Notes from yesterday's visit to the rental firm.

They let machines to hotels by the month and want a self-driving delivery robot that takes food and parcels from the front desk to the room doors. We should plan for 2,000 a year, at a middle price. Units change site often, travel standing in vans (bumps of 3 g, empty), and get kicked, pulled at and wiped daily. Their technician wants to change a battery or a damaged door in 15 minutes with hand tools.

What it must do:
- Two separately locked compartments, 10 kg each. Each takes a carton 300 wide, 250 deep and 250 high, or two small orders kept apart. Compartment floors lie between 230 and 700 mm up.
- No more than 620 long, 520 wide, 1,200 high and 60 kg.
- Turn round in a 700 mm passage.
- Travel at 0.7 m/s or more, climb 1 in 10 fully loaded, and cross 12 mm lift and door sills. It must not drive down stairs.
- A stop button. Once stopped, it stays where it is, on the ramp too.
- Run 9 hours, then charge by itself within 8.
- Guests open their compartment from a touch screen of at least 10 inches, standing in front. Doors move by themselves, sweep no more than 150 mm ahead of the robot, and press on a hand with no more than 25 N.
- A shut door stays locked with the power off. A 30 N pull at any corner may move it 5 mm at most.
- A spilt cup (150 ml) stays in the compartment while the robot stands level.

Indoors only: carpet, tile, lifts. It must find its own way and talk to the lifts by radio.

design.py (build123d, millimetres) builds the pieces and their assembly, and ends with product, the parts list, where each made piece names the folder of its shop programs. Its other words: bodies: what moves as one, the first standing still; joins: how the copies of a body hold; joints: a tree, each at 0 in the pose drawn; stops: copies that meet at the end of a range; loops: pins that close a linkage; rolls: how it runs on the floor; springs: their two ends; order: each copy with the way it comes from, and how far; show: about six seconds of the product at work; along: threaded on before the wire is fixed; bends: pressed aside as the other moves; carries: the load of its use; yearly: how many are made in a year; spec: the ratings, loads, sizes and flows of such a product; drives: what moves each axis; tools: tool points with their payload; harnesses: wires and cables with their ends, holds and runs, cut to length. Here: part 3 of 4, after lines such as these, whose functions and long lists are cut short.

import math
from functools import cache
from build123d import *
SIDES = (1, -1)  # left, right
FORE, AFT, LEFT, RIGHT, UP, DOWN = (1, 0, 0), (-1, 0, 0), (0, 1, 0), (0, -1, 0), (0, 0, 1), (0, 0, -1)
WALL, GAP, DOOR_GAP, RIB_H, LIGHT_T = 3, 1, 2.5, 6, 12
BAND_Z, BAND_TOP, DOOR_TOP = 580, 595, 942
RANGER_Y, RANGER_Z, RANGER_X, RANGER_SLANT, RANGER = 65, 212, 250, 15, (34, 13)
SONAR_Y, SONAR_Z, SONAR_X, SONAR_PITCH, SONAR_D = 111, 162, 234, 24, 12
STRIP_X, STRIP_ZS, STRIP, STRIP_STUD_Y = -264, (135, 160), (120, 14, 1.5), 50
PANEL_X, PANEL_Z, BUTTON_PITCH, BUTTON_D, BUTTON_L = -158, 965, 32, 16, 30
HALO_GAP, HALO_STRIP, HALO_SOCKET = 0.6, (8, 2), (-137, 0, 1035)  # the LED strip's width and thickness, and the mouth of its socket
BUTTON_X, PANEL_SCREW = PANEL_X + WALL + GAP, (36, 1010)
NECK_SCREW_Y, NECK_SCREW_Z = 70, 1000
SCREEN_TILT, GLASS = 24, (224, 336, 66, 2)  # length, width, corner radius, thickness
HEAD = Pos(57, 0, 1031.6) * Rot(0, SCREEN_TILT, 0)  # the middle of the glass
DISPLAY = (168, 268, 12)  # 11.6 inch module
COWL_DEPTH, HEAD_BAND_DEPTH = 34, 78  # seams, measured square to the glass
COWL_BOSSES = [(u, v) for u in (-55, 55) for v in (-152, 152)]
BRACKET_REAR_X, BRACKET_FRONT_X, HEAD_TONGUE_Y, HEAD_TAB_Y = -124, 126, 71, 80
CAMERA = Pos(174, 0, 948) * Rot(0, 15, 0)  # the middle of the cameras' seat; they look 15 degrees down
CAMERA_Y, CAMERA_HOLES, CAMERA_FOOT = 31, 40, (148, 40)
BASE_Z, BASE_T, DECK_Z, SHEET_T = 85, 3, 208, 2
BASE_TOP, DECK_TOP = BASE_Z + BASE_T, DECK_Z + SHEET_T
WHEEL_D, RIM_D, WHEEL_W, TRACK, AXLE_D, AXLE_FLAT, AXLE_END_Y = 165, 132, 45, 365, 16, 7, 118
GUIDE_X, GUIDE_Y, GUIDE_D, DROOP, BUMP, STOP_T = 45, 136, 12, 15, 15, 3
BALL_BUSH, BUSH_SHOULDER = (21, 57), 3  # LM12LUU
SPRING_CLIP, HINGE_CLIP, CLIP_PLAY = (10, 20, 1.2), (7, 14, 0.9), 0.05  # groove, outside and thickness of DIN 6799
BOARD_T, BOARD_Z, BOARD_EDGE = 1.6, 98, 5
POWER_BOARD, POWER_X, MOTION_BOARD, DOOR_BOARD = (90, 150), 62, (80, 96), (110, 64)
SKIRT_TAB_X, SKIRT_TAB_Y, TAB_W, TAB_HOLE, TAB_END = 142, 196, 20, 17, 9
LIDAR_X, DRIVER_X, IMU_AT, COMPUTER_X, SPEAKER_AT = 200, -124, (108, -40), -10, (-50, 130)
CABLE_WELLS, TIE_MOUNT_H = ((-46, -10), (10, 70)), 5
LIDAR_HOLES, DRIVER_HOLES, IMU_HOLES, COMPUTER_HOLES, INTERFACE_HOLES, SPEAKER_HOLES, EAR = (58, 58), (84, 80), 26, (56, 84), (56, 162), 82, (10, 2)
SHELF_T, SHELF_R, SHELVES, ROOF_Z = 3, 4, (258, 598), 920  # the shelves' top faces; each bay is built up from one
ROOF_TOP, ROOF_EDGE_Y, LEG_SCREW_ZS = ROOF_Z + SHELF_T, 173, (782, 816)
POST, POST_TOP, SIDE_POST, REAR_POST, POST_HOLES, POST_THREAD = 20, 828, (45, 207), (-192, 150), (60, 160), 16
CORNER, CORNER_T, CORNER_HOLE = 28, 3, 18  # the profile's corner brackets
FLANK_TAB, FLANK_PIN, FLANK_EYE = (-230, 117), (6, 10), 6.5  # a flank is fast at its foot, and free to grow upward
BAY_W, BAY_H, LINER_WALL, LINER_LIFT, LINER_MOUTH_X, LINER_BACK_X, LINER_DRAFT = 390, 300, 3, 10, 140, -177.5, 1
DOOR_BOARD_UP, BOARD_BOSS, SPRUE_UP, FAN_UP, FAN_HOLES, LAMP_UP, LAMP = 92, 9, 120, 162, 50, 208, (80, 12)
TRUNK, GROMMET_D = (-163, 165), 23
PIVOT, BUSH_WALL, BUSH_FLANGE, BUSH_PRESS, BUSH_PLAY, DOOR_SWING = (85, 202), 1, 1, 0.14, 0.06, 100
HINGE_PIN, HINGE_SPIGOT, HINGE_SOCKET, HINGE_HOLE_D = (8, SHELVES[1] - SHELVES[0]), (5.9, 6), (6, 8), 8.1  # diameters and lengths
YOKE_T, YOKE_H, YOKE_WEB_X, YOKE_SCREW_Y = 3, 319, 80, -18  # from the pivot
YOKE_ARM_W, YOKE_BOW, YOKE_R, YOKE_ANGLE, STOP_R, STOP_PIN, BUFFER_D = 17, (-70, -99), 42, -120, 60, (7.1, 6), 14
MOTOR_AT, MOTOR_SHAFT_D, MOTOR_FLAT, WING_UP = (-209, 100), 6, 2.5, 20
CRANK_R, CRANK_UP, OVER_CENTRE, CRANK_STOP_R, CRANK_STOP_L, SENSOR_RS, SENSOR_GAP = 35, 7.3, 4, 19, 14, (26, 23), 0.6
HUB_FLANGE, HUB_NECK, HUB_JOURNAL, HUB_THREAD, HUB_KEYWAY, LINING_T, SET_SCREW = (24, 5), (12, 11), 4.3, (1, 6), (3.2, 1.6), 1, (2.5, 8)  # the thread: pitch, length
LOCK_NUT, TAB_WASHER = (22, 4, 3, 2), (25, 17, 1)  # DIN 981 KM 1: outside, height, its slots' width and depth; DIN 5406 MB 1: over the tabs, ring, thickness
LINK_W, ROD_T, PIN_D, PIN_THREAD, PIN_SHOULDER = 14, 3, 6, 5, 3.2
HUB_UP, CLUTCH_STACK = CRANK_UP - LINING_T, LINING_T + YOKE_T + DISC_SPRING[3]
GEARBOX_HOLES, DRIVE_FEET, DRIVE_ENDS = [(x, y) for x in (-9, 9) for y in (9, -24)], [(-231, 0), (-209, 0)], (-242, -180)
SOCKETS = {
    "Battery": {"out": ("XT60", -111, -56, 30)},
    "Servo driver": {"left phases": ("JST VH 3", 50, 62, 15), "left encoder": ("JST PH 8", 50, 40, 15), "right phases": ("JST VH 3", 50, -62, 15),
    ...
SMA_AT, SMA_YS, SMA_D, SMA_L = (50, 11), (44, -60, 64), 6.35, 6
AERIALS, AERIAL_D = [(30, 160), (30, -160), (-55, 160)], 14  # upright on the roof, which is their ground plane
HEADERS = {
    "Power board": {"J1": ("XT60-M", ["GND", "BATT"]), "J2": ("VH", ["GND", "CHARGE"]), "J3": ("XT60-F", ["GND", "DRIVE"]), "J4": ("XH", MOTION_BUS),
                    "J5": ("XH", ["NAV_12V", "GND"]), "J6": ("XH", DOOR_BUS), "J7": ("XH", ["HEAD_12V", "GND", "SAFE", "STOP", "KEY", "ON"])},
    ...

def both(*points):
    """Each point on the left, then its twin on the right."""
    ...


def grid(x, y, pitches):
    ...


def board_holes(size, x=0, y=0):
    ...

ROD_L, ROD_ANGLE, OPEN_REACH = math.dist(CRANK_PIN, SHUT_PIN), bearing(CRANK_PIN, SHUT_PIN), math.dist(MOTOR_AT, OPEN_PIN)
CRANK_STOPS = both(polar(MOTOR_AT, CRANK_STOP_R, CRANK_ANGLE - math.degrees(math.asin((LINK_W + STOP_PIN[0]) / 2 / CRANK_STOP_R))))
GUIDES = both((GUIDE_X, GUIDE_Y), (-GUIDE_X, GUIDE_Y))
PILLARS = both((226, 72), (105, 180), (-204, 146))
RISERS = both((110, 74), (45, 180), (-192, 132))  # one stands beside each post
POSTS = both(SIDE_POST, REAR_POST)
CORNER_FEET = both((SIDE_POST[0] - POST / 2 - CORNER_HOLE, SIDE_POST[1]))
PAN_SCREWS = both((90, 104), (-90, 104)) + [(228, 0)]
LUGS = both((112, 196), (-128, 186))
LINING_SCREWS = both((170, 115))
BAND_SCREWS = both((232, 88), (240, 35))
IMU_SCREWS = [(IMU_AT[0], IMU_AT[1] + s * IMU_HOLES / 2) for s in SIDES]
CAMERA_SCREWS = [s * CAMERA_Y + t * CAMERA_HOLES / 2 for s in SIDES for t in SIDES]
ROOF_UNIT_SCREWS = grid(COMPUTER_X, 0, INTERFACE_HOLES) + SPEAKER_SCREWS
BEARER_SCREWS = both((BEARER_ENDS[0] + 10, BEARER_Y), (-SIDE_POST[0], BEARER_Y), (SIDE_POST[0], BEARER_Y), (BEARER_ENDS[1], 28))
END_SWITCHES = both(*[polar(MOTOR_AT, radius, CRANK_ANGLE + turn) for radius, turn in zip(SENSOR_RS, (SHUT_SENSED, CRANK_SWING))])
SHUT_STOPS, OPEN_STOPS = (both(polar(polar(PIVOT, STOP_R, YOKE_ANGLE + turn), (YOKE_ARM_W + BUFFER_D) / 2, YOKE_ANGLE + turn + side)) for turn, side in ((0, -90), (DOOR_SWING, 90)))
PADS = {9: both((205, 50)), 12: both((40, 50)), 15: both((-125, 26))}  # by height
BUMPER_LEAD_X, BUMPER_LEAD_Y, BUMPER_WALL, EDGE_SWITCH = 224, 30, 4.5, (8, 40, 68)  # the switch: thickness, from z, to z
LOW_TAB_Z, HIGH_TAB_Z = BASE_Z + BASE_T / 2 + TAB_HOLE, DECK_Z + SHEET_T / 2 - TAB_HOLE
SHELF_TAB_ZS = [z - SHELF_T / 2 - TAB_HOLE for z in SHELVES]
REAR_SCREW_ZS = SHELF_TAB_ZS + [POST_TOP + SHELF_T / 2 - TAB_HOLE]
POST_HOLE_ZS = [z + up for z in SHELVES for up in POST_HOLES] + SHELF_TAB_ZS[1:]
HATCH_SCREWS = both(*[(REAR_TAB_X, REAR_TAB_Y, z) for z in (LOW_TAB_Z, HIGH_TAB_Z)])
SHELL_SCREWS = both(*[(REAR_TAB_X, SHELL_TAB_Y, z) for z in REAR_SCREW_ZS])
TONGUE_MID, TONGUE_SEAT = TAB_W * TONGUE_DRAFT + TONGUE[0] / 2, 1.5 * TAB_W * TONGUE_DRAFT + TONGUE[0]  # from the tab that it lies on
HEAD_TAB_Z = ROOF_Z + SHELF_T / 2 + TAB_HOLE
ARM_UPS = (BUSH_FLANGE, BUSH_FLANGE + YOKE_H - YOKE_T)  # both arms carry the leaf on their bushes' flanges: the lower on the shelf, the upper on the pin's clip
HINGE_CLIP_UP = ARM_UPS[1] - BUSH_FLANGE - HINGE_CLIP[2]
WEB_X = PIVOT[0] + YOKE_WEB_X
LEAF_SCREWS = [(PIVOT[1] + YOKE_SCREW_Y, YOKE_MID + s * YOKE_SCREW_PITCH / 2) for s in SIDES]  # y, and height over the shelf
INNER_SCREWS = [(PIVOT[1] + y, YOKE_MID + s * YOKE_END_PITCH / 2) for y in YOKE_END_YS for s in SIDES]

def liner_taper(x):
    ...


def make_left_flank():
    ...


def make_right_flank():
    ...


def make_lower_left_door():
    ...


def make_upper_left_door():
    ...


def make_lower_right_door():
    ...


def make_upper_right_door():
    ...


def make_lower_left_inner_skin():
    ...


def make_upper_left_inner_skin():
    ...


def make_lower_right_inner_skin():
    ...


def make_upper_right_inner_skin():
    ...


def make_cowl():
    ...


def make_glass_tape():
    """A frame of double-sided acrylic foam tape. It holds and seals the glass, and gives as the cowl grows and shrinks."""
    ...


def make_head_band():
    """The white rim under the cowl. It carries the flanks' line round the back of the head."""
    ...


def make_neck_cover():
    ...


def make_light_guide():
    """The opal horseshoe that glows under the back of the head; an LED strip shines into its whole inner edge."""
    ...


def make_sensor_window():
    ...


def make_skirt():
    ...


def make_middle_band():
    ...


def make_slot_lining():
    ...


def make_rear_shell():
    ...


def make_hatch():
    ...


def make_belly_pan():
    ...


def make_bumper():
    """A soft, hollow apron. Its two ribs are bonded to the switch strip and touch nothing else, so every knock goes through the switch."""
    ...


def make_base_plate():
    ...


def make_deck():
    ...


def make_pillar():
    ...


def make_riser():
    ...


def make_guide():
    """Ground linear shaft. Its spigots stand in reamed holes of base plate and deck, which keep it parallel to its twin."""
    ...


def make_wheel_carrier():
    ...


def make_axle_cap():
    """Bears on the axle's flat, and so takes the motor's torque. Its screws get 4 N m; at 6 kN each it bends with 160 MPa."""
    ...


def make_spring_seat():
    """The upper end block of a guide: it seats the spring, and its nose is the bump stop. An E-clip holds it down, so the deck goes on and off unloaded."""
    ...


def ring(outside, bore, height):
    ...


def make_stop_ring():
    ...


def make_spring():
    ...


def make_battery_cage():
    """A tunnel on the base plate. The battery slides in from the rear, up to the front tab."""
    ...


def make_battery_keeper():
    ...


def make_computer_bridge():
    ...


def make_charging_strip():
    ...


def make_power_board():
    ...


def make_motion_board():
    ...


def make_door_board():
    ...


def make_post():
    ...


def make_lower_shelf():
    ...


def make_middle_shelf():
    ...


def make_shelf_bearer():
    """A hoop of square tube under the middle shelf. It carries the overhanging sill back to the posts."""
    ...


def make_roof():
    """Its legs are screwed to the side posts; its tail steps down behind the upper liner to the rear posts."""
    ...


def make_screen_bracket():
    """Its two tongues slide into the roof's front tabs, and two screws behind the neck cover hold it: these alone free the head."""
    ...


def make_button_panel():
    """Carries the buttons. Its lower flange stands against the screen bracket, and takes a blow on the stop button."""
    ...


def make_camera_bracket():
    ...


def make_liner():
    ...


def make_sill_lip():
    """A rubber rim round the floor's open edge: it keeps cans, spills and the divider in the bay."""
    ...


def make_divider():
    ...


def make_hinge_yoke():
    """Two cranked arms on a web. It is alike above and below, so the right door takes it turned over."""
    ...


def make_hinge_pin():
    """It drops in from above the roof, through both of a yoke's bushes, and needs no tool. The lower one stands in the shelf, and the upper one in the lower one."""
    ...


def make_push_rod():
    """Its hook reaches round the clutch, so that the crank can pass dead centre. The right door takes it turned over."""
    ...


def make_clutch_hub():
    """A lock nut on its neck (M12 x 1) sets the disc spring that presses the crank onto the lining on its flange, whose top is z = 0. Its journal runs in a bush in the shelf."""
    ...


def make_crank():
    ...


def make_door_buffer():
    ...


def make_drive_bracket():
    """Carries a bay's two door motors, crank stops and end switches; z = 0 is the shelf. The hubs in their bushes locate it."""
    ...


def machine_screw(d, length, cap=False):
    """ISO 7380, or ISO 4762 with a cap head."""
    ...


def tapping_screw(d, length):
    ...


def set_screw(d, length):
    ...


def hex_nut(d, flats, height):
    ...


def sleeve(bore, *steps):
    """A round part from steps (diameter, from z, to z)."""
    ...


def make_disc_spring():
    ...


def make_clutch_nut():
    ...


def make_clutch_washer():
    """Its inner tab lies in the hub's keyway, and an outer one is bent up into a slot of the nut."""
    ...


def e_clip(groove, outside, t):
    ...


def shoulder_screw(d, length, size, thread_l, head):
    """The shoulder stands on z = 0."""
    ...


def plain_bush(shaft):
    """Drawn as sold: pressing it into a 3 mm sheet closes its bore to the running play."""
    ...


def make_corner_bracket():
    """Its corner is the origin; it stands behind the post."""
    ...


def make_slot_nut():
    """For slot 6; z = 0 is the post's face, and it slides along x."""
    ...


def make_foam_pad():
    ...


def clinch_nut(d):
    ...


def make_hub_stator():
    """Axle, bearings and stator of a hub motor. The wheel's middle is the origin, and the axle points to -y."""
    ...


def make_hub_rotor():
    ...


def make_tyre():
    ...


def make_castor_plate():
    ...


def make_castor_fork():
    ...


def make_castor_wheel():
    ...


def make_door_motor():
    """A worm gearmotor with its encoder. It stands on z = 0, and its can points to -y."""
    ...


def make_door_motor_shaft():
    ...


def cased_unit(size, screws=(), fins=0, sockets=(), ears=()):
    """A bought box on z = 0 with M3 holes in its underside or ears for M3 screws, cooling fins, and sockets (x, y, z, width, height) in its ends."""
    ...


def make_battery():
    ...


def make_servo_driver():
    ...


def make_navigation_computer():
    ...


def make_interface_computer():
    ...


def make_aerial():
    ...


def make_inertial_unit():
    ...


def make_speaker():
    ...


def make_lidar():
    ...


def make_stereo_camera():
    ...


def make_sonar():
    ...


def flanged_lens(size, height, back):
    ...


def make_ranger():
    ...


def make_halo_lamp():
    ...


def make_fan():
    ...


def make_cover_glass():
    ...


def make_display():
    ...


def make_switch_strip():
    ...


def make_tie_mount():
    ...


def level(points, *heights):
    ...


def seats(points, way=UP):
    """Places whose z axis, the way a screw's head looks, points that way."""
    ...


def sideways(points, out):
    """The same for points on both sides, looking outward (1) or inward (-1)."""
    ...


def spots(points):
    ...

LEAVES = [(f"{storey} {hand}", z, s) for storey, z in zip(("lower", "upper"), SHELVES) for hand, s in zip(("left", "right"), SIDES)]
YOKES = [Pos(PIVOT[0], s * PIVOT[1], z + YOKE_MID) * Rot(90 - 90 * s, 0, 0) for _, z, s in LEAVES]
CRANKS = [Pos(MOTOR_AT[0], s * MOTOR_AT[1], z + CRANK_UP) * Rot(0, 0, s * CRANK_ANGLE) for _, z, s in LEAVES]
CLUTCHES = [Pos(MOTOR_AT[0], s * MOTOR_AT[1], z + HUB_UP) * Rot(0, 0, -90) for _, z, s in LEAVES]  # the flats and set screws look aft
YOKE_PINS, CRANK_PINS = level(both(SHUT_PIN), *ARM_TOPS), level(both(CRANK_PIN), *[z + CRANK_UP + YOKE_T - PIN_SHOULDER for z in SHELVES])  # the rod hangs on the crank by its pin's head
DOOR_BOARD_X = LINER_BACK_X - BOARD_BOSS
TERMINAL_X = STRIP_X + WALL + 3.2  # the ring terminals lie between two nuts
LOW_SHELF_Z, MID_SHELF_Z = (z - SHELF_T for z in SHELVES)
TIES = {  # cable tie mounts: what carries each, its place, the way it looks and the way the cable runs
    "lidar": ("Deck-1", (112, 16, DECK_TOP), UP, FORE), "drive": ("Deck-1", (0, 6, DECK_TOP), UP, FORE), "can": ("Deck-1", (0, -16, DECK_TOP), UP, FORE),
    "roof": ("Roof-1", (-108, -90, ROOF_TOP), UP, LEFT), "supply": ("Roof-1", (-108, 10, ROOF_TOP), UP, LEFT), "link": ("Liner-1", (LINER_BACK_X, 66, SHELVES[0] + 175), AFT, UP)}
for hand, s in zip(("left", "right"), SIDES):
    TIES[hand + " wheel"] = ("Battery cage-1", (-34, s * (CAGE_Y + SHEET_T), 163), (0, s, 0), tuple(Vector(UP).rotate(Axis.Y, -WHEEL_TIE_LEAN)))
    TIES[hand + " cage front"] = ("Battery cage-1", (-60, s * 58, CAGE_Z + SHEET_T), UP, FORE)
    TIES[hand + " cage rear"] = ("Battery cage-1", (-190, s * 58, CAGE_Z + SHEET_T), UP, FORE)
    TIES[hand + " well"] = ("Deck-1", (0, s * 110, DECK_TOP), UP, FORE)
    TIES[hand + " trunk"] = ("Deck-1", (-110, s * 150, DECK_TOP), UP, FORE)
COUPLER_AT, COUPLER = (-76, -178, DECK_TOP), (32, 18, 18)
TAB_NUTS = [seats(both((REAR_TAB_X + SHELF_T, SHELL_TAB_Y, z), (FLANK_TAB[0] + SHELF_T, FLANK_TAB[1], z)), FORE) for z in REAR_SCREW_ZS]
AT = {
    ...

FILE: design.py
    "Net coupler": spots([COUPLER_AT]),
    "Deck unit screw": seats(level(grid(LIDAR_X, 0, LIDAR_HOLES) + grid(DRIVER_X, 0, DRIVER_HOLES) + IMU_SCREWS, DECK_Z), DOWN),
    "Deck screw": seats(level(PILLARS + GUIDES, DECK_TOP)),
    "Lining screw": seats(level(LINING_SCREWS, DECK_TOP + WALL)),
    "Pan screw": seats(level(PAN_SCREWS, BASE_Z - WALL), DOWN),
    "Sonar": seats(both((SONAR_X, SONAR_Y, SONAR_Z)), FORE),
    "Ranger": [Plane.YZ.offset(RANGER_X).location * Pos(s * RANGER_Y, RANGER_Z) * Rot(0, 0, s * RANGER_SLANT) for s in SIDES],
    "Skirt screw": sideways([(SKIRT_TAB_X, SKIRT_TAB_Y + TONGUE_SEAT, z) for z in (LOW_TAB_Z, HIGH_TAB_Z)], 1),
    "Lower shelf nut": seats(level(DRIVE_FEET + CORNER_FEET, LOW_SHELF_Z), DOWN) + TAB_NUTS[0],
    "Hub bush": seats(level(both(MOTOR_AT), *SHELVES)),
    "Corner bracket": spots(both((SIDE_POST[0] - POST / 2, SIDE_POST[1], SHELVES[0]))),
    "Corner screw": seats(level(CORNER_FEET, SHELVES[0] + CORNER_T)) + seats(both((SIDE_POST[0] - POST / 2 - CORNER_T, SIDE_POST[1], SHELVES[0] + CORNER_HOLE)), AFT),
    "Slot nut": [Plane(p, UP, AFT).location for p in both((SIDE_POST[0] - POST / 2, SIDE_POST[1], SHELVES[0] + CORNER_HOLE))]
    + [Plane((SIDE_POST[0], s * (SIDE_POST[1] + POST / 2), z), UP, (0, s, 0)).location for z in LEG_SCREW_ZS for s in SIDES],
    "Leg screw": sideways([(SIDE_POST[0], SIDE_POST[1] + POST / 2 + SHELF_T, z) for z in LEG_SCREW_ZS], 1),
    "Post": spots(POSTS),
    "Post screw": seats(level(POSTS, LOW_SHELF_Z), DOWN),
    "Cabinet screw": seats(level(RISERS, SHELVES[0])),
    "Middle shelf nut": seats(level(DRIVE_FEET, MID_SHELF_Z), DOWN) + seats(level(BAND_SCREWS, SHELVES[1])) + TAB_NUTS[1],
    "Bearer screw": seats(level(BEARER_SCREWS, SHELVES[1])),
    "Shelf tab nut": sideways([(x, y - POST / 2 - SHELF_T, SHELF_TAB_ZS[1]) for x, y in (SIDE_POST, REAR_POST)], -1),
    "Shelf bolt": sideways([(x, y + POST / 2, SHELF_TAB_ZS[1]) for x, y in (SIDE_POST, REAR_POST)], 1),
    "Band screw": seats(level(BAND_SCREWS, BAND_TOP - WALL), DOWN),
    "Grommet": spots([(BUMPER_LEAD_X, BUMPER_LEAD_Y, BASE_Z)] + level(both(TRUNK), LOW_SHELF_Z, MID_SHELF_Z)),
    "Stop pin": seats(level(SHUT_STOPS + OPEN_STOPS, LOW_SHELF_Z, MID_SHELF_Z)),
    "Door buffer": seats(level(SHUT_STOPS + OPEN_STOPS, *SHELVES)),
    "Sill pad": seats(level(PADS[9], *SHELVES), DOWN),
    "Front pad": seats(level(PADS[12], *SHELVES), DOWN),
    "Rear pad": seats(level(PADS[15], *SHELVES), DOWN),
    "Liner": spots(level([(0, 0)], *SHELVES)),
    "Liner bolt": sideways([(SIDE_POST[0], BAY_W / 2 - liner_taper(SIDE_POST[0] - 3), z) for z in POST_HOLE_ZS[:4]], -1),
    "Liner nut": sideways([(SIDE_POST[0], SIDE_POST[1] + POST / 2, z) for z in POST_HOLE_ZS[:4]], 1),
    "Fan": seats([(LINER_BACK_X, 0, z + FAN_UP) for z in SHELVES], AFT),
    "Fan screw": seats([(LINER_BACK_X + LINER_WALL, *p) for z in SHELVES for p in grid(0, z + FAN_UP, (FAN_HOLES, FAN_HOLES))], FORE),
    "Bay lamp": seats([(LINER_BACK_X, 0, z + LAMP_UP) for z in SHELVES], FORE),
    "Door board": [Plane((DOOR_BOARD_X, 0, z + DOOR_BOARD_UP), RIGHT, AFT).location for z in SHELVES],
    "Door board screw": seats([(DOOR_BOARD_X - BOARD_T, *p) for z in SHELVES for p in board_holes(DOOR_BOARD, 0, z + DOOR_BOARD_UP)], AFT),
    "Hinge yoke": YOKES,
    "Hinge bush": seats(level(both(PIVOT), *[z + up for up in ARM_UPS for z in SHELVES]), DOWN),
    "Hinge pin": spots(level(both(PIVOT), *SHELVES)),
    "Hinge clip": [Pos(PIVOT[0], s * PIVOT[1], z + HINGE_CLIP_UP) * Rot(0, 0, -90 * s) for _, z, s in LEAVES],
    "Push rod": [Pos(x, y, z - ROD_T * (s > 0)) * Rot(0, 0, s * ROD_ANGLE) * Rot(90 - 90 * s, 0, 0) for (x, y, z), (_, _, s) in zip(CRANK_PINS, LEAVES)],
    "Link pin": spots(YOKE_PINS + CRANK_PINS),
    "Crank": CRANKS,
    "Clutch hub": CLUTCHES,
    "Disc spring": [crank * Pos(0, 0, YOKE_T) * Rot(180, 0, 0) for crank in CRANKS],
    "Clutch lining": CLUTCHES,
    "Clutch washer": [hub * Pos(0, 0, CLUTCH_STACK) for hub in CLUTCHES],
    "Clutch nut": [hub * Pos(0, 0, CLUTCH_STACK + TAB_WASHER[2]) for hub in CLUTCHES],
    "Crank stop": seats(level(CRANK_STOPS, *[z + WING_UP + SHEET_T for z in SHELVES]), DOWN),
    "Set screw": [hub * seats([(0, -MOTOR_FLAT - SET_SCREW[1], -HUB_FLANGE[1] / 2)], RIGHT)[0] for hub in CLUTCHES],
    "Drive bracket": spots(level([(0, 0)], *SHELVES)),
    "Door motor": [Pos(MOTOR_AT[0], s * MOTOR_AT[1], z + WING_UP + SHEET_T) * Rot(0, 0, 90 - 90 * s) for _, z, s in LEAVES],
    "Door motor shaft": [hub * Pos(0, 0, WING_UP + SHEET_T - HUB_UP) for hub in CLUTCHES],
    "Motor screw": seats(level(both(*[(MOTOR_AT[0] + x, MOTOR_AT[1] + y) for x, y in GEARBOX_HOLES]), *[z + WING_UP for z in SHELVES]), DOWN),
    "End switch": spots(level(END_SWITCHES, *[z + CRANK_UP + YOKE_T + SENSOR_GAP for z in SHELVES])),  # they sense the crank, which the spring holds against the hub
    "Switch nut": seats(level(END_SWITCHES, *[z + WING_UP + SHEET_T for z in SHELVES])),
    "Drive screw": seats(level(DRIVE_FEET, *[z + SHEET_T for z in SHELVES])),
    "Door screw": seats([(WEB_X - YOKE_T, s * y, z + up) for y, up in LEAF_SCREWS + INNER_SCREWS for _, z, s in LEAVES], AFT),
    "Divider": spots(level([(0, 0)], *SHELVES)),
    "Sill lip": spots(level([(0, 0)], *SHELVES)),
    "Roof nut": seats(level(both(CAMERA_FOOT), ROOF_Z), DOWN) + seats(both((BRACKET_REAR_X + SHELF_T, HEAD_TAB_Y, HEAD_TAB_Z)), FORE) + TAB_NUTS[2],
    "Roof screw": seats(level(both(REAR_POST), POST_TOP + SHELF_T)),
    "Interface computer": [Pos(COMPUTER_X, 0, ROOF_TOP)],
    "Aerial": seats(level(AERIALS, ROOF_TOP)),
    "Aerial nut": seats(level(AERIALS, ROOF_Z), DOWN),
    "Speaker": spots(level(both(SPEAKER_AT), ROOF_TOP)),
    "Roof unit nut": seats(level(ROOF_UNIT_SCREWS, ROOF_Z), DOWN),
    "Roof unit screw": seats(level(ROOF_UNIT_SCREWS, ROOF_TOP + EAR[1])),
    "Stereo camera": [CAMERA * Pos(0, s * CAMERA_Y) for s in SIDES],
    "Camera screw": [CAMERA * seat for seat in seats([(-SHEET_T, y, 0) for y in CAMERA_SCREWS], AFT)],
    "Camera foot screw": seats(level(both(CAMERA_FOOT), ROOF_TOP + SHEET_T)),
    "Display": [HEAD * Pos(0, 0, -GLASS[3])],
    "Cowl screw": [HEAD * seat for seat in seats(level(COWL_BOSSES, -COWL_DEPTH - WALL - SHEET_T), DOWN)],

    "Head nut": seats(both((BRACKET_REAR_X, NECK_SCREW_Y, NECK_SCREW_Z), (BRACKET_REAR_X, *PANEL_SCREW)), FORE),
    "Head screw": seats(both((BRACKET_REAR_X - SHEET_T, HEAD_TAB_Y, HEAD_TAB_Z)), AFT),
    "Flank screw": seats(level(both(SIDE_POST), POST_TOP)),
    "Tongue screw": seats(both(*[(FLANK_TAB[0] - TONGUE_SEAT, FLANK_TAB[1], z) for z in REAR_SCREW_ZS]), AFT),
    "Panel screw": seats(both((BRACKET_REAR_X - 2 * SHEET_T, *PANEL_SCREW)), AFT),
    "Lug screw": seats(level(LUGS, BASE_Z - WALL), DOWN),
    "Stop button": seats([(BUTTON_X, 0, PANEL_Z)], AFT),
    "Release button": seats([(BUTTON_X, BUTTON_PITCH, PANEL_Z)], AFT),
    "Power button": seats([(BUTTON_X, -BUTTON_PITCH, PANEL_Z)], AFT),
    "Button nut": seats([(BUTTON_X + SHEET_T, k * BUTTON_PITCH, PANEL_Z) for k in (-1, 0, 1)], FORE),
    "Neck screw": seats(both((BRACKET_REAR_X - SHEET_T - WALL, NECK_SCREW_Y, NECK_SCREW_Z)), AFT),
    "Rear screw": seats([(x - WALL, y, z) for x, y, z in HATCH_SCREWS + SHELL_SCREWS], AFT),
    "Charging strip": seats([(STRIP_X, 0, z) for z in STRIP_ZS], AFT),
    "Strip stud": seats(both(*[(STRIP_X - STRIP[2], STRIP_STUD_Y, z) for z in STRIP_ZS]), FORE),
    "Strip nut": seats(both(*[(STRIP_X + WALL, STRIP_STUD_Y, z) for z in STRIP_ZS]), FORE),
    "Terminal nut": seats([(TERMINAL_X + 0.8, STRIP_STUD_Y, z) for z in STRIP_ZS], FORE),
}


def copies(name, piece):
    return [place * piece for place in AT[name]]


if __name__ == "__main__":
    m3x6, m3x8, m4x8, m4x10, m5x16, m6x12 = (machine_screw(*size) for size in ((3, 6), (3, 8), (4, 8), (4, 10), (5, 16), (6, 12)))
    nut_m4, nut_m5, tapping_13, tapping_16 = clinch_nut(4), clinch_nut(5), tapping_screw(4.2, 13), tapping_screw(4.2, 16)
    push_button = sleeve(0, (BUTTON_D, -BUTTON_L, 0), (19, 0, 2), (13, 2, 3.5))
    assembly = Compound(children=[
        Location() * make_base_plate(),  # Base plate-1
        Location() * make_deck(),  # Deck-1
        Location() * make_battery_cage(),  # Battery cage-1
        Location() * make_computer_bridge(),  # Computer bridge-1
        Location() * make_lower_shelf(),  # Lower shelf-1
        Location() * make_middle_shelf(),  # Middle shelf-1
        Location() * make_shelf_bearer(),  # Shelf bearer-1
        Location() * make_roof(),  # Roof-1
        Location() * make_screen_bracket(),  # Screen bracket-1
        Location() * make_camera_bracket(),  # Camera bracket-1
        Location() * make_button_panel(),  # Button panel-1
        Location() * make_left_flank(),  # Left flank-1
        Location() * make_right_flank(),  # Right flank-1
        Location() * make_lower_left_door(),  # Lower left door-1
        Location() * make_lower_right_door(),  # Lower right door-1
        Location() * make_upper_left_door(),  # Upper left door-1
        Location() * make_upper_right_door(),  # Upper right door-1
        Location() * make_lower_left_inner_skin(),  # Lower left inner skin-1
        Location() * make_lower_right_inner_skin(),  # Lower right inner skin-1
        Location() * make_upper_left_inner_skin(),  # Upper left inner skin-1
        Location() * make_upper_right_inner_skin(),  # Upper right inner skin-1
        Location() * make_cowl(),  # Cowl-1
        Location() * make_head_band(),  # Head band-1
        Location() * make_neck_cover(),  # Neck cover-1
        Location() * make_light_guide(),  # Light guide-1
        Location() * make_halo_lamp(),  # Halo lamp-1
        Location() * make_sensor_window(),  # Sensor window-1
        Location() * make_skirt(),  # Skirt-1
        Location() * make_middle_band(),  # Middle band-1
        Location() * make_slot_lining(),  # Slot lining-1
        Location() * make_rear_shell(),  # Rear shell-1
        Location() * make_hatch(),  # Hatch-1
        Location() * make_belly_pan(),  # Belly pan-1
        Location() * make_bumper(),  # Bumper-1
        Location() * make_switch_strip(),  # Switch strip-1
        Location() * make_glass_tape(),  # Glass tape-1
        Location() * make_cover_glass(),  # Cover glass-1
        *copies("Castor plate", make_castor_plate()),  # Castor plate
        *copies("Castor fork", make_castor_fork()),  # Castor fork
        *copies("Castor wheel", make_castor_wheel()),  # Castor wheel
        *copies("Pillar", make_pillar()),  # Pillar
        *copies("Guide", make_guide()),  # Guide
        *copies("Riser", make_riser()),  # Riser
        *copies("Hub stator", make_hub_stator()),  # Hub stator
        *copies("Hub rotor", make_hub_rotor()),  # Hub rotor
        *copies("Tyre", make_tyre()),  # Tyre
        *copies("Wheel carrier", make_wheel_carrier()),  # Wheel carrier
        *copies("Axle cap", make_axle_cap()),  # Axle cap
        *copies("Stop ring", make_stop_ring()),  # Stop ring
        *copies("Spring", make_spring()),  # Spring
        *copies("Spring seat", make_spring_seat()),  # Spring seat
        *copies("Spring clip", e_clip(*SPRING_CLIP)),  # Spring clip
        *copies("Battery", make_battery()),  # Battery
        *copies("Battery keeper", make_battery_keeper()),  # Battery keeper
        *copies("Power board", make_power_board()),  # Power board
        *copies("Motion board", make_motion_board()),  # Motion board
        *copies("Navigation computer", make_navigation_computer()),  # Navigation computer
        *copies("Lidar", make_lidar()),  # Lidar
        *copies("Servo driver", make_servo_driver()),  # Servo driver
        *copies("Inertial unit", make_inertial_unit()),  # Inertial unit
        *copies("Sonar", make_sonar()),  # Sonar
        *copies("Post", make_post()),  # Post
        *copies("Liner", make_liner()),  # Liner
        *copies("Fan", make_fan()),  # Fan
        *copies("Door board", make_door_board()),  # Door board
        *copies("Hinge yoke", make_hinge_yoke()),  # Hinge yoke
        *copies("Hinge pin", make_hinge_pin()),  # Hinge pin
        *copies("Hinge clip", e_clip(*HINGE_CLIP)),  # Hinge clip
        *copies("Push rod", make_push_rod()),  # Push rod
        *copies("Crank", make_crank()),  # Crank
        *copies("Clutch hub", make_clutch_hub()),  # Clutch hub
        *copies("Disc spring", make_disc_spring()),  # Disc spring
        *copies("Clutch lining", ring(HUB_FLANGE[0], HUB_NECK[0] + 0.2, LINING_T)),  # Clutch lining
        *copies("Clutch washer", make_clutch_washer()),  # Clutch washer
        *copies("Clutch nut", make_clutch_nut()),  # Clutch nut
        *copies("Crank stop", ring(STOP_PIN[0], 4, CRANK_STOP_L)),  # Crank stop
        *copies("Door buffer", make_door_buffer()),  # Door buffer
        *copies("Stop pin", ring(STOP_PIN[0], 4, STOP_PIN[1])),  # Stop pin
        *copies("Drive bracket", make_drive_bracket()),  # Drive bracket
        *copies("Door motor", make_door_motor()),  # Door motor
        *copies("Door motor shaft", make_door_motor_shaft()),  # Door motor shaft
        *copies("Divider", make_divider()),  # Divider
        *copies("Sill lip", make_sill_lip()),  # Sill lip
        *copies("Corner bracket", make_corner_bracket()),  # Corner bracket
        *copies("Slot nut", make_slot_nut()),  # Slot nut
        *copies("Battery pad", make_foam_pad()),  # Battery pad
        *copies("Interface computer", make_interface_computer()),  # Interface computer
        *copies("Aerial", make_aerial()),  # Aerial
        *copies("Speaker", make_speaker()),  # Speaker
        *copies("Stereo camera", make_stereo_camera()),  # Stereo camera
        *copies("Display", make_display()),  # Display
        *copies("Charging strip", make_charging_strip()),  # Charging strip
        *copies("Ranger", make_ranger()),  # Ranger
        *copies("Bay lamp", flanged_lens(LAMP, LINER_WALL, 5)),  # Bay lamp
        *copies("Grommet", sleeve(19, (28, -2, 0), (GROMMET_D, 0, 3), (28, 3, 5))),  # Grommet
        *copies("Guide bush", sleeve(GUIDE_D + 0.04, (BALL_BUSH[0] - 0.02, -BALL_BUSH[1], 0))),  # Guide bush
        *copies("Hinge bush", plain_bush(HINGE_PIN[0])),  # Hinge bush
        *copies("Hub bush", plain_bush(HUB_NECK[0])),  # Hub bush
        *copies("Link pin", shoulder_screw(PIN_D, PIN_SHOULDER, PIN_THREAD, ROD_T, (10, 2))),  # Link pin
        *copies("End switch", sleeve(0, (5, 0, 25))),  # End switch
        *copies("Stop button", sleeve(0, (BUTTON_D, -BUTTON_L, 0), (20, 0, 4), (12, 4, 10), (29, 10, 16), (24, 16, 18))),  # Stop button
        *copies("Release button", push_button),  # Release button
        *copies("Power button", push_button),  # Power button
        *copies("Tie mount", make_tie_mount()),  # Tie mount
        *copies("Button nut", hex_nut(BUTTON_D, 19, 3)),  # Button nut
        *copies("Net coupler", cased_unit(COUPLER)),  # Net coupler
        *copies("Sill pad", sleeve(0, (20, -9, 0))),  # Sill pad
        *copies("Front pad", sleeve(0, (20, -12, 0))),  # Front pad
        *copies("Rear pad", sleeve(0, (20, -15, 0))),  # Rear pad
        *copies("Standoff", hex_nut(3, 5.5, BOARD_Z - BASE_TOP)),  # Standoff
        *copies("Standoff screw", m3x8),  # Standoff screw
        *copies("Terminal nut", hex_nut(4, 7, 3.2)),  # Terminal nut
        *copies("Bridge nut", nut_m4),  # Bridge nut
        *copies("Strip stud", sleeve(0, (4, 0, 12))),  # Strip stud
        *copies("Strip nut", hex_nut(4, 7, 3.2)),  # Strip nut
        *copies("Liner nut", hex_nut(5, 8, 4.7)),  # Liner nut
        *copies("Switch nut", hex_nut(5, 8, 2.7)),  # Switch nut
        *copies("Castor nut", clinch_nut(6)),  # Castor nut
        *copies("Base nut", nut_m4),  # Base nut
        *copies("Cage nut", nut_m4),  # Cage nut
        *copies("Deck nut", nut_m4),  # Deck nut
        *copies("Lower shelf nut", nut_m4),  # Lower shelf nut
        *copies("Middle shelf nut", nut_m4),  # Middle shelf nut
        *copies("Roof nut", nut_m4),  # Roof nut
        *copies("Head nut", nut_m4),  # Head nut
        *copies("Aerial nut", hex_nut(6, 10, 3)),  # Aerial nut
        *copies("Roof unit nut", clinch_nut(3)),  # Roof unit nut
        *copies("Shelf tab nut", nut_m5),  # Shelf tab nut
        *copies("Board screw", m3x6),  # Board screw
        *copies("Computer screw", m3x6),  # Computer screw
        *copies("Deck unit screw", m3x6),  # Deck unit screw
        *copies("Motor screw", m3x6),  # Motor screw
        *copies("Roof unit screw", m3x8),  # Roof unit screw
        *copies("Camera screw", m3x6),  # Camera screw
        *copies("Cage screw", m4x8),  # Cage screw
        *copies("Keeper screw", m4x8),  # Keeper screw
        *copies("Bridge screw", m4x8),  # Bridge screw
        *copies("Lining screw", m4x8),  # Lining screw
        *copies("Drive screw", m4x8),  # Drive screw
        *copies("Camera foot screw", m4x8),  # Camera foot screw
        *copies("Head screw", m4x8),  # Head screw
        *copies("Neck screw", m4x8),  # Neck screw
        *copies("Pan screw", m4x10),  # Pan screw
        *copies("Band screw", m4x8),  # Band screw
        *copies("Corner screw", m4x8),  # Corner screw
        *copies("Leg screw", m4x8),  # Leg screw
        *copies("Panel screw", m4x8),  # Panel screw
        *copies("Lug screw", m4x10),  # Lug screw
        *copies("Rear screw", m4x10),  # Rear screw
        *copies("Post screw", m5x16),  # Post screw
        *copies("Roof screw", m5x16),  # Roof screw
        *copies("Castor screw", m6x12),  # Castor screw
        *copies("Base screw", m6x12),  # Base screw
        *copies("Riser screw", m6x12),  # Riser screw
        *copies("Deck screw", m6x12),  # Deck screw
        *copies("Cabinet screw", m6x12),  # Cabinet screw
        *copies("Axle screw", machine_screw(5, 25, cap=True)),  # Axle screw
        *copies("Shelf bolt", machine_screw(5, 25)),  # Shelf bolt
        *copies("Liner bolt", machine_screw(5, 30)),  # Liner bolt
        *copies("Set screw", set_screw(*SET_SCREW)),  # Set screw
        *copies("Skirt screw", m4x10),  # Skirt screw
        *copies("Fan screw", tapping_13),  # Fan screw
        *copies("Door screw", tapping_screw(4.8, 16)),  # Door screw
        *copies("Flank screw", shoulder_screw(*FLANK_PIN, 5, 9.5, (10, 4.5))),  # Flank screw
        *copies("Cowl screw", tapping_16),  # Cowl screw
        *copies("Door board screw", tapping_screw(2.9, 9.5)),  # Door board screw
        *copies("Tongue screw", m4x10),  # Tongue screw
        *copies("Bearer screw", tapping_13),  # Bearer screw
    ])


# ---------------------------------------------------------------- Wiring
# BATT, 48 V: battery, 15 A main fuse against shorts; behind it 7.5 A for the drives and 4 A for the converters.
#     The dock charges it with 3 A through the strips, a 5 A fuse and a diode; the motion board reads the strips' voltage.
# DRIVE, 48 V, 4 A at rated torque and 8 A at the peak: the DC relay K1 and the 7.5 A fuse feed the servo driver, which runs both hub motors and reads their encoders (wheel harnesses, drive control).
#     The motion board first charges the driver through a PTC, reads the rail, closes K1 and ends the precharge; once K1 has dropped, the rail must fall to nothing.
#     The driver starts and stops the robot at 0.5 m/s2, and brakes for an obstacle on the level at 1.5.
# +12V, 5 A: converter on the power board, switched by the power button; fused branches take 3.7 A to both computers, motion board, door boards, fans and lamps.
# DOOR_24V, 3.5 A: a converter of its own; relay K2 feeds the door boards' bridges, which give the four door motors 2 A at most; these boards read the encoders and end switches.
#     They also read each motor's current, limit it to 0.5 N m at the crank over the last 35 degrees (15 N on a finger), and reverse a leaf that reaches the limit.
# +5V, 0.2 A: motion board; sonars, rangers and inertial unit. Lidar, cameras and display hang on the computers' USB ports.
# STOP: the stop button drops K1, K2 and the driver's enable. The cranks and worms hold the doors, and the wheels brake on shorted windings.
# LOOP: the bumper's strip opens the driver's forward limit input, so the wheels brake at their rated torque, hold, and can only back off.

def on_board(copy, ref):
    return {"board": copy, "ref": ref, "keyed": f"flag label {ref}"}


def on_copy(copy, by, at, out, row=UP, **more):
    """An end on a bought part, given in that part's own frame."""
    name, number = copy.rsplit("-", 1)
    frame = Plane(AT[name][int(number) - 1]) if name in AT else Plane.XY
    way = lambda v: tuple(frame.from_local_coords(v) - frame.origin)
    return {"on": copy, "by": by, "at": tuple(frame.from_local_coords(at)), "out": way(out), "row": way(row), **more}


def socket(name, which):
    plug, *at = SOCKETS[name][which]
    return on_copy(name + "-1", plug, tuple(at), FORE if at[0] > 0 else AFT, LEFT, keyed=f"flag label {which}")


def tie(name, bundle):
    _, at, normal, along = TIES[name]
    return {"tie": f"Tie mount-{list(TIES).index(name) + 1}", "at": tuple(Vector(at) + Vector(normal) * (TIE_MOUNT_H + bundle / 2)), "along": along}


def post_tie(side, z, bundle):
    return {"tie": f"Post-{3 + SIDES.index(side)}", "at": (REAR_POST[0] + (POST + bundle) / 2, side * (REAR_POST[1] + 6.5), z), "along": UP}


def wires(a, b, nets, size, amps=(), first=1):
    """Pin to pin; the amps are those of the first nets, and the rest are signals."""
    signal = ("white", "blue", "grey", "violet", "brown", "orange")
    colour = lambda k, net: COLOURS.get(net, signal[k % len(signal)])
    return [[net, f"{a}.{first + k}", f"{b}.{k + 1}", f"{size} {colour(k, net)}", amps[k] if k < len(amps) else 0.05] for k, net in enumerate(nets)]


def pins(copy, ref):
    return HEADERS[copy.rsplit("-", 1)[0]][ref][1]


def harness(name, after, ends, holds, runs, conductors=(), cables=()):
    HARNESSES.append({"name": name, "after": after, "ends": ends, "holds": holds, "runs": runs, "wires": list(conductors), "cables": list(cables)})


def board_lead(name, after, board, ref, far, via, size, amps, holds=None, cover="twisted"):
    """From a board's connector to one far end."""
    harness(name, after, {"a": on_board(board, ref), "b": far}, holds or {}, [{"via": ["a", *via, "b"], "cover": cover}], wires("a", "b", pins(board, ref), size, amps))


def usb_lead(name, after, host, device, via, amps, holds=None):
    harness(name, after, {"a": host, "b": device}, holds or {}, [["a", *via, "b"]], cables=[{"kind": "USB cable", "d": 3, "from": "a", "to": "b", "amps": amps}])


HARNESSES = []
COLOURS = {"GND": "black", "CANH": "yellow", "CANL": "green", "DOOR_24V": "orange", **dict.fromkeys(("BATT", "CHARGE", "DRIVE", "MOTION_12V", "NAV_12V", "BAY_12V", "HEAD_12V", "+5V", "+3V3"), "red")}
POWER, MOTION, NAV, FACE, DRIVER = "Power board-1", "Motion board-1", "Navigation computer", "Interface computer", "Servo driver"

board_lead("Motion bus", "Board screw-1", POWER, "J4", on_board(MOTION, "J1"), [70, (109, 20, 130)], "AWG24", (0.3, 0.3), cover="ties")
board_lead("Bumper", "Pan screw-1", MOTION, "J9", on_copy("Switch strip-1", "lead", (254.6, BUMPER_LEAD_Y, 51), AFT, LEFT),
           [140, (207, 12, 124), (BUMPER_LEAD_X, BUMPER_LEAD_Y, 95), (BUMPER_LEAD_X + 4, BUMPER_LEAD_Y, 62)], "AWG26", ())
board_lead("Computer supply", "Bridge screw-1", POWER, "J5", socket(NAV, "supply"), [90, (88, 41, 160)], "AWG22", (1.2, 1.2))
board_lead("Computer serial", "Bridge screw-1", MOTION, "J3", socket(NAV, "serial"), [95, (112, -3, 135), (95, -6, 162)], "AWG26", ())
board_lead("Drive supply", "Deck screw-1", POWER, "J3", socket(DRIVER, "supply"), [125, (32, 5, 198), "t", 62], "AWG14 silicone", (8, 8), {"t": tie("drive", 7.4)})
board_lead("Drive control", "Deck screw-1", MOTION, "J2", socket(DRIVER, "control"), [190, (105, -13, 130), (50, -13, 160), (28, -16, 205), "t", 76], "AWG26", (), {"t": tie("can", 2.6)})
board_lead("Inertial unit", "Deck screw-1", MOTION, "J4", on_copy("Inertial unit-1", "lead", (-12, 0, 6), AFT, LEFT),
           [190, (112, -28, 130), (70, -22, 160), (54, -24, 195), (68, -34, 216)], "AWG26", ())
usb_lead("Lidar", "Deck screw-1", socket(NAV, "lidar"), on_copy("Lidar-1", "lead", (-38.5, 16, 7), AFT), [115, (54, 16, 196), "t", 51], 0.4, {"t": tie("lidar", 3)})
board_lead("Battery", "Board screw-1", POWER, "J1", socket("Battery", "out") | {"after": "Keeper screw-1", "exit": UP},  # its angled plug is behind the hatch
           [190, (22, 28, 160), (6, -8, 176), (-16, -50, 188), "t1", 133, "t2", 125, (-238, -58, 186)], "AWG14 silicone", (10, 10),
           {"t1": tie("right cage front", 7.4), "t2": tie("right cage rear", 7.4)}, "ties")

for k, (hand, s) in enumerate(zip(("left", "right"), SIDES)):
    phases, encoder = [f"{hand} {n}" for n in "UVW"], [f"{hand} {n}" for n in ("5V", "0V", "A", "B", "hall U", "hall V", "hall W", "thermistor")]
    harness(f"Wheel {hand}", "Deck screw-1",
            {"hub": on_copy(f"Hub stator-{k + 1}", "lead", (0, AXLE_END_Y - TRACK / 2, 0), RIGHT, pitch=0), "phases": socket(DRIVER, hand + " phases"), "encoder": socket(DRIVER, hand + " encoder")},
            {"t": tie(hand + " wheel", 6.4)},
            [{"via": ["hub", 125, (2, s * 92, 90), (4, s * 82, 118), (-12, s * 82, 148), "t"], "cover": "braid"}, ["t", 95, (-34, s * 74, 210), "phases"], ["t", 110, (-30, s * 58, 208), "encoder"]],
            wires("hub", "phases", phases, "AWG18 silicone", (5, 5, 5)) + wires("hub", "encoder", encoder, "AWG28 flex", first=4))
    board_lead(f"Sonar {hand}", "Lining screw-1", MOTION, f"J{5 + k}", on_copy(f"Sonar-{k + 1}", "lead", (0, 0, -7), DOWN, FORE), [135, (200, s * 38, 130), (207, s * 62, 146), (208, s * 98, 158)], "AWG26", ())
    board_lead(f"Ranger {hand}", "Lining screw-1", MOTION, f"J{7 + k}", on_copy(f"Ranger-{k + 1}", "lead", (0, -RANGER[1] / 2 - 3, -3), RIGHT, FORE), [155, (208, s * 20, 140), (240, s * 52, 170)], "AWG26", ())
    usb_lead(f"Camera {hand}", "Camera foot screw-1", socket(FACE, hand + " camera"), on_copy(f"Stereo camera-{k + 1}", "USB-C", (0, 0, 0), AFT, LEFT), [100], 0.3)
    harness(f"Speaker {hand}", "Camera foot screw-1", {"a": socket(FACE, hand + " speaker"), "b": on_copy(f"Speaker-{k + 1}", "lead", (-28, -s * 15.5, 8), (0, -s, 0), FORE)}, {},
            [{"via": ["a", 85, (-82, s * 78, 940), "b"], "cover": "twisted"}], wires("a", "b", [f"{hand} sound {n}" for n in "+-"], "AWG26", (0.8, 0.8)))

hatch_plug = lambda out, mate: {"by": "XT30", "at": (-170, 100, 150), "out": out, "row": UP, "mates": mate}  # it comes out with the hatch, on its slack, and is parted there
harness("Charging", "Lining screw-1", {"a": on_board(POWER, "J2"), "plug": hatch_plug(FORE, "Contacts.plug")},
        {"t1": tie("left cage front", 4.6), "t2": tie("left cage rear", 4.6)},
        [{"via": ["a", 155, (26, 54, 160), (-10, 56, 191), "t1", 135, "t2", 190, (-216, 74, 192), (-196, 92, 186), (-140, 98, 178), (-128, 100, 162), "plug"], "cover": "twisted"}],
        wires("a", "plug", ["GND", "CHARGE"], "AWG18 silicone", (3, 3)))
harness("Contacts", "Terminal nut-1",
        {"plug": hatch_plug(AFT, "Charging.plug"),
         **{net: on_copy("Hatch-1", "ring M4", (TERMINAL_X, STRIP_STUD_Y, z), LEFT, FORE) | {"on": f"Strip stud-{2 * k + 1}"} for k, (net, z) in enumerate(zip(("minus", "plus"), STRIP_ZS))}}, {},
        [["plug", 105, (-240, 90, 158), "plus"], ["plug", 110, (-240, 90, 138), "minus"]],
        wires("plug", "minus", ["GND"], "AWG18 silicone", (3,)) + wires("plug", "plus", ["CHARGE"], "AWG18 silicone", (3,), 2))
for k, (y, tape, via) in enumerate(zip(SMA_YS, ((100, 108), (92, -112), (84, 108)), ([100, (78, 150, 928), "t", 95, (96, 62, 932)], [90, (72, -152, 928), "t", 75], [160, (0, 150, 928), (58, 138, 926), "t", 60]))):
    harness(f"Aerial {k + 1}", "Camera foot screw-1", {"a": on_copy(FACE + "-1", "SMA", (SMA_AT[0] + SMA_L, y, SMA_AT[1]), FORE, keyed=f"flag label aerial {k + 1}"),
                                                       "b": on_copy(f"Aerial-{k + 1}", "lead", (AERIAL_D / 2, 0, 6), FORE)},
            {"t": {"by": "tape", "on": "Roof-1", "at": (*tape, ROOF_TOP + 1), "along": LEFT}}, [["b", *via, "a"]], cables=[{"kind": "RG178 coax", "d": 1.8, "from": "a", "to": "b"}])

round_post = lambda z: [(-174, 134, z), (-198, 104, z + 14)]
board_lead("Door bus", "Deck screw-1", POWER, "J6", on_board("Door board-1", "J1") | {"after": "Drive screw-1"},
           [180, (62, 70, 175), (42, 86, 216), "t1", 125, "t2", 125, (*TRUNK, SHELVES[0]), "t3", 170, *round_post(SHELVES[0] + 82), (-218, 68, SHELVES[0] + 104)], "AWG22", (2, 0.5, 2.5),
           {"t1": tie("left well", 5), "t2": tie("left trunk", 5), "t3": post_tie(1, SHELVES[0] + 42, 5) | {"after": "Cabinet screw-1"}})
board_lead("Door link", "Drive screw-3", "Door board-1", "J2", on_board("Door board-2", "J1"),
           [95, (-212, 48, SHELVES[0] + 135), "t0", 145, (-186, 104, SHELVES[0] + 218), (-174, 134, SHELVES[0] + 238), "t1", 120, (*TRUNK, SHELVES[1]), "t2", 170,
            *round_post(SHELVES[1] + 82), (-218, 68, SHELVES[1] + 104)],
           "AWG22", (1, 0.3, 1.3), {"t0": tie("link", 5), "t1": post_tie(1, SHELVES[0] + 275, 5), "t2": post_tie(1, SHELVES[1] + 42, 5)})
for k, (bay_name, z) in enumerate(zip(("lower", "upper"), SHELVES)):
    board, after = f"Door board-{k + 1}", f"Drive screw-{2 * k + 1}"
    for j, (hand, s) in enumerate(zip(("left", "right"), SIDES)):
        board_lead(f"Door motor {bay_name} {hand}", after, board, f"J{3 + j}", on_copy(f"Door motor-{2 * k + j + 1}", "JST PH 6", (0, -67.5, 28), UP, FORE), [55, (-214, s * 24, z + 72)], "AWG26", (0.5, 0.5))
        board_lead(f"Shut switch {bay_name} {hand}", after, board, f"J{5 + j}", on_copy(f"End switch-{4 * k + j + 1}", "lead", (0, 0, 25), UP, FORE), [100, (-232, s * 52, z + 72)], "AWG26", ())
        board_lead(f"Open switch {bay_name} {hand}", after, board, f"J{7 + j}", on_copy(f"End switch-{4 * k + j + 3}", "lead", (0, 0, 25), UP, FORE), [85, (-210, s * 62, z + 78), (-192, s * 82, z + 58)], "AWG26", ())
    board_lead(f"Fan {bay_name}", f"Door board screw-{4 * k + 1}", board, "J9", on_copy(f"Fan-{k + 1}", "lead", (-30, 0, 8), AFT), [90, (-208, -52, z + 120), (-194, -48, z + 156)], "AWG26", (0.1, 0.1))
    board_lead(f"Lamp {bay_name}", f"Door board screw-{4 * k + 1}", board, "J10", on_copy(f"Bay lamp-{k + 1}", "lead", (-36, 0, -5), DOWN, FORE), [115, (-208, -36, z + 135), (-202, -36, z + 195)], "AWG26", (0.1, 0.1))

usb_lead("Display", "Camera foot screw-1", socket(FACE, "display"), on_copy("Display-1", "lead", (-20, 0, -2 * DISPLAY[2]), DOWN, LEFT), [160, (45, 0, 972), (85, 0, 966), (96, 0, 948)], 1)
button = lambda copy: on_copy(copy, "spade 2.8", (0, 0, -BUTTON_L), DOWN, FORE, pitch=7, after="Panel screw-1")
trunk_plug = lambda out, mate: {"by": "Micro-Fit 2x3", "at": (-62, -140, DECK_TOP + 8), "out": out, "row": LEFT, "mates": mate}  # chassis and cabinet part here, near the deck's right edge
coupler = lambda end: on_copy("Net coupler-1", "RJ45", (end * COUPLER[0] / 2, 0, COUPLER[2] / 2), (end, 0, 0), LEFT)
harness("Head feed", "Deck screw-1", {"power": on_board(POWER, "J7"), "plug": trunk_plug(FORE, "Head.plug"), "nav": socket(NAV, "net"), "coupler": coupler(1)}, {"t": tie("right well", 7)},
        [["power", 175, (32, -52, 170), (34, -82, 216), "t"], ["nav", 150, (60, -44, 184), (44, -82, 216), "t"], ["t", 70, "plug"], ["t", 95, "coupler"]],
        wires("power", "plug", pins(POWER, "J7"), "AWG22", (1.6, 1.6, 0.1, 0.1)), [{"kind": "Cat6 slim patch cable", "d": 3.8, "from": "nav", "to": "coupler"}])
harness("Head", "Drive screw-3",
        {"plug": trunk_plug(AFT, "Head feed.plug"), "coupler": coupler(-1), "supply": socket(FACE, "supply"), "net": socket(FACE, "net"), "stop": button("Stop button-1"), "key": button("Power button-1")},
        {"t2": tie("right trunk", 5), **{f"p{k + 1}": post_tie(-1, z, 7) for k, z in enumerate((320, 420, 520, 660, 775))}, "t3": tie("roof", 7), "t4": tie("supply", 3.2)},
        [["plug", 43, "t2", 145, (TRUNK[0], 3 - TRUNK[1], SHELVES[0]), "p1"], ["coupler", 140, (TRUNK[0], -3 - TRUNK[1], SHELVES[0]), "p1"],
         {"via": ["p1", 102, "p2", 102, "p3", 150, (TRUNK[0], -TRUNK[1], SHELVES[1]), "p4", 118, "p5", 255,
                  (-174, -140, 830), (-180, -122, 868), (-160, -126, 903), (-136, -142, 924), (-114, -132, 934), "t3"], "cover": "braid"},
         ["t3", 64, "net"], ["t3", 104, "t4", 90, "supply"], ["t3", 125, (-92, -20, 955), "stop"], ["t3", 100, (-92, -46, 958), "key"]],
        wires("plug", "supply", ["HEAD_12V", "GND"], "AWG22", (1.6, 1.6)) + wires("plug", "stop", ["SAFE", "STOP"], "AWG22", (0.1, 0.1), 3) + wires("plug", "key", ["KEY", "ON"], "AWG22", first=5),
        [{"kind": "Cat6 slim patch cable", "d": 3.8, "from": "coupler", "to": "net"}])
harness("Halo", "Panel screw-1", {"a": socket(FACE, "light"), "b": on_copy("Halo lamp-1", "JST PH 2", HALO_SOCKET, FORE, LEFT)}, {},  # plugged in before the neck cover is pushed home
        [{"via": ["a", 200, (-84, 18, 950), (-60, 16, 990), (-76, 6, 1022), (-104, 0, 1035), "b"], "cover": "twisted"}], wires("a", "b", ["halo +", "halo -"], "AWG26", (0.12, 0.12)))
harness("Release", "Panel screw-1", {"a": socket(FACE, "release"), "b": button("Release button-1")}, {}, [{"via": ["a", 110, (-78, 8, 955), (-72, 28, 975), "b"], "cover": "twisted"}], wires("a", "b", ["RELEASE", "GND"], "AWG24"))

# ---------------------------------------------------------------- The product

WHITE, SILVER, BLACK = "#ecebe8 paint", "#a9a7ad paint", "#161618 plastic"
STEEL, ZINC_SHEET, ALU_SHEET = "mild steel S235", "galvanised steel DX51D", "aluminium 5052-H32"
MADE = {
    ("ABS", WHITE): ["Left flank", "Right flank", "Head band", "Rear shell", "Hatch"],
    ("ABS", SILVER): ["Lower left door", "Lower right door", "Upper left door", "Upper right door", "Cowl", "Neck cover", "Skirt"],
    ("ABS", BLACK): ["Middle band", "Slot lining", "Belly pan"],
    ("ABS", "#8b8e93 plastic"): ["Liner", "Divider"],
    ("PC", "#0c0c10 plastic"): ["Sensor window"],
    ("acrylic", "#c3c2ee plastic"): ["Light guide"],
    ("PA6", BLACK): ["Spring seat"],
    ("rubber EPDM", "black rubber"): ["Bumper", "Stop ring", "Door buffer", "Sill lip"],
    (STEEL, "dark grey paint"): ["Base plate", "Deck"],
    (STEEL, "zinc steel"): ["Axle cap"],
    ("structural steel S355", "zinc steel"): ["Hinge yoke", "Push rod", "Crank"],
    (ZINC_SHEET, "zinc steel"): ["Drive bracket", "Lower shelf"],
    (ALU_SHEET, "aluminium"): ["Middle shelf", "Roof", "Screen bracket", "Camera bracket", "Button panel", "Battery cage", "Battery keeper", "Computer bridge"],
    ("free-cutting steel 11SMnPb30", "zinc steel"): ["Pillar", "Riser"],
    ("hardened shaft steel", "steel"): ["Guide"],
    ("aluminium 6061-T6", "aluminium"): ["Wheel carrier", "Hinge pin"],
    ("aluminium 6063-T6", "aluminium"): ["Post"],
    ("sintered steel", "blackened steel"): ["Clutch hub"],
    ("spring steel", "blackened steel"): ["Spring"],
    ("brass C260", "nickel"): ["Charging strip"],
    ("FR4", "green plastic"): ["Power board", "Motion board", "Door board"],
    ("ABS", "#c9cace plastic"): [leaf.capitalize() + " inner skin" for leaf, _, _ in LEAVES],
    (STEEL, "black paint"): ["Shelf bearer"],
    ("foam", "black rubber"): ["Glass tape"]}
STANDARD = {  # machine screws and nuts go in with threadlocker
    "CLINCH M4": ["Base nut", "Cage nut", "Bridge nut", "Deck nut", "Lower shelf nut", "Middle shelf nut", "Roof nut", "Head nut"],
    "CLINCH M3": ["Roof unit nut"], "CLINCH M5": ["Shelf tab nut"], "CLINCH M6": ["Castor nut"], "STUD M4x12": ["Strip stud"], "DIN6799 10": ["Spring clip"], "DIN6799 7": ["Hinge clip"],
    "STANDOFF M4x6": ["Stop pin"], "STANDOFF M4x14": ["Crank stop"],
    "ISO4032 M4": ["Strip nut", "Terminal nut"], "ISO4032 M5": ["Liner nut"], "ISO4035 M5x0.5": ["Switch nut"], "ISO4035 M6": ["Aerial nut"],
    "ISO7380 M3x6": ["Board screw", "Computer screw", "Deck unit screw", "Motor screw", "Camera screw"],
    "ISO7380 M4x8": ["Band screw", "Cage screw", "Keeper screw", "Bridge screw", "Lining screw", "Drive screw", "Camera foot screw", "Head screw", "Neck screw", "Corner screw", "Leg screw", "Panel screw"],
    "ISO7380 M4x10": ["Pan screw", "Skirt screw", "Lug screw", "Tongue screw", "Rear screw"],
    "ISO7380 M5x16": ["Post screw", "Roof screw"], "ISO7380 M5x25": ["Shelf bolt"], "ISO7380 M5x30": ["Liner bolt"],
    "ISO7380 M6x12": ["Castor screw", "Base screw", "Riser screw", "Deck screw", "Cabinet screw"],
    "ISO4762 M5x25": ["Axle screw"], "ISO4026 M2.5x8": ["Set screw"], "ISO7380 M3x8": ["Standoff screw", "Roof unit screw"],
    "TAPPING 4.2x13": ["Fan screw", "Bearer screw"], "TAPPING 4.8x16": ["Door screw"], "TAPPING 4.2x16": ["Cowl screw"],
    "TAPPING 2.9x9.5": ["Door board screw"], "FOOT 20x9": ["Sill pad"], "FOOT 20x12": ["Front pad"], "FOOT 20x15": ["Rear pad"]}


def unit(name, material, finish, grams, *threads):
    return {"bought": name, "material": material, "finish": finish, "grams": grams, "threads": list(threads)}


def thread(d, start, end, male=False, pitch=None):
    return {"male": male, "d": d, "pitch": pitch or {3: 0.5, 4: 0.7, 5: 0.8, 6: 1}[d], "from": start, "to": end}


def tapped(points, d=3, z0=0, z1=6, pitch=None):
    return [thread(d, (x, y, z0), (x, y, z1), pitch=pitch) for x, y in points]


HUB_MOTOR = "hub servo motor 6.5 inch 48 V 200 W, 5 N m rated, 15 N m peak, two 6003 ball bearings, 4096-line encoder, solid tyre"
CASTOR = "plate castor 63 mm, ball-race swivel, polyurethane tread, 50 kg"
GEARMOTOR = "DC gear motor 24 V 7.5 W, self-locking worm 500:1, 1.5 N m at 10 rpm, with Hall encoder"
ALU = "aluminium 6061-T6"
PIECES = {
    **{name: {"folder": name.lower().replace(" ", "_"), "material": material, "finish": finish} for (material, finish), names in MADE.items() for name in names},
    **{name: {"bought": size} for size, names in STANDARD.items() for name in names},
    "Hub stator": unit(HUB_MOTOR, "steel C45", "steel", 1400),
    "Hub rotor": unit(HUB_MOTOR, ALU, "dark grey paint", 1100),
    "Tyre": unit(HUB_MOTOR, "rubber", "black rubber", 400),
    "Castor plate": unit(CASTOR, STEEL, "zinc steel", 110),
    "Castor fork": unit(CASTOR, STEEL, "zinc steel", 110),
    "Castor wheel": unit(CASTOR, "PA6", "dark grey plastic", 70),
    "Door motor": unit(GEARMOTOR, "zinc", "zinc steel", 165, *tapped(GEARBOX_HOLES)),
    "Door motor shaft": unit(GEARMOTOR, "steel C45", "steel", 10),
    "Battery": unit("lithium battery pack 48 V 12 Ah with protection board and thermistor", "ABS", "#2459b0 plastic", 4500),

    "Servo driver": unit("dual hub servo driver 48 V, 15 A a channel, CAN, enable and forward limit inputs, shorts the windings when unpowered", ALU, "black paint", 430, *tapped(grid(0, 0, DRIVER_HOLES))),
    "Navigation computer": unit("fanless computer 12 V 12 W", ALU, "aluminium", 480, *tapped(grid(0, 0, COMPUTER_HOLES))),
    "Interface computer": unit("Android computer 12 V 8 W with amplifier, Wi-Fi, 4G and lift radio, flange mount", ALU, "black paint", 380),
    "Aerial": unit("stub aerial with M6 stud and coax lead", "ABS", BLACK, 12, thread(6, (0, 0, 0), (0, 0, -8), True)),
    "Lidar": unit("scanning lidar 5 V 2 W, 25 m, USB", "PC", BLACK, 190, *tapped(grid(0, 0, LIDAR_HOLES))),
    "Inertial unit": unit("inertial sensor 5 V 0.2 W, serial", ALU, "red paint", 20, *tapped([(0, s * IMU_HOLES / 2) for s in SIDES])),
    "Stereo camera": unit("stereo depth camera 5 V 1.5 W, USB-C", ALU, "black paint", 35, *[thread(3, (0, s * CAMERA_HOLES / 2, 0), (6, s * CAMERA_HOLES / 2, 0)) for s in SIDES]),
    "Sonar": unit("ultrasonic sensor with two transducers 5 V 0.1 W", "ABS", BLACK, 14),
    "Ranger": unit("infrared cliff sensor 5 V 0.3 W, beam 35 degrees off its axis, 0.1 to 0.8 m", "PC", BLACK, 8),
    "Speaker": unit("boxed loudspeaker 4 ohm 3 W, with ears", "ABS", BLACK, 28),
    "Cover glass": unit("toughened touch glass 224 x 336 x 2", "glass", "#07070f paint", 360),
    "Display": unit("LCD module 11.6 inch 5 V 5 W with USB-C driver and touch controller", ALU, "dark grey paint", 480),
    "Fan": unit("fan 60 x 60 x 15, 12 V 1 W", "PBT-GF30", BLACK, 32),
    "Bay lamp": unit("LED lamp module 12 V 1 W", "PC", "white plastic", 10),
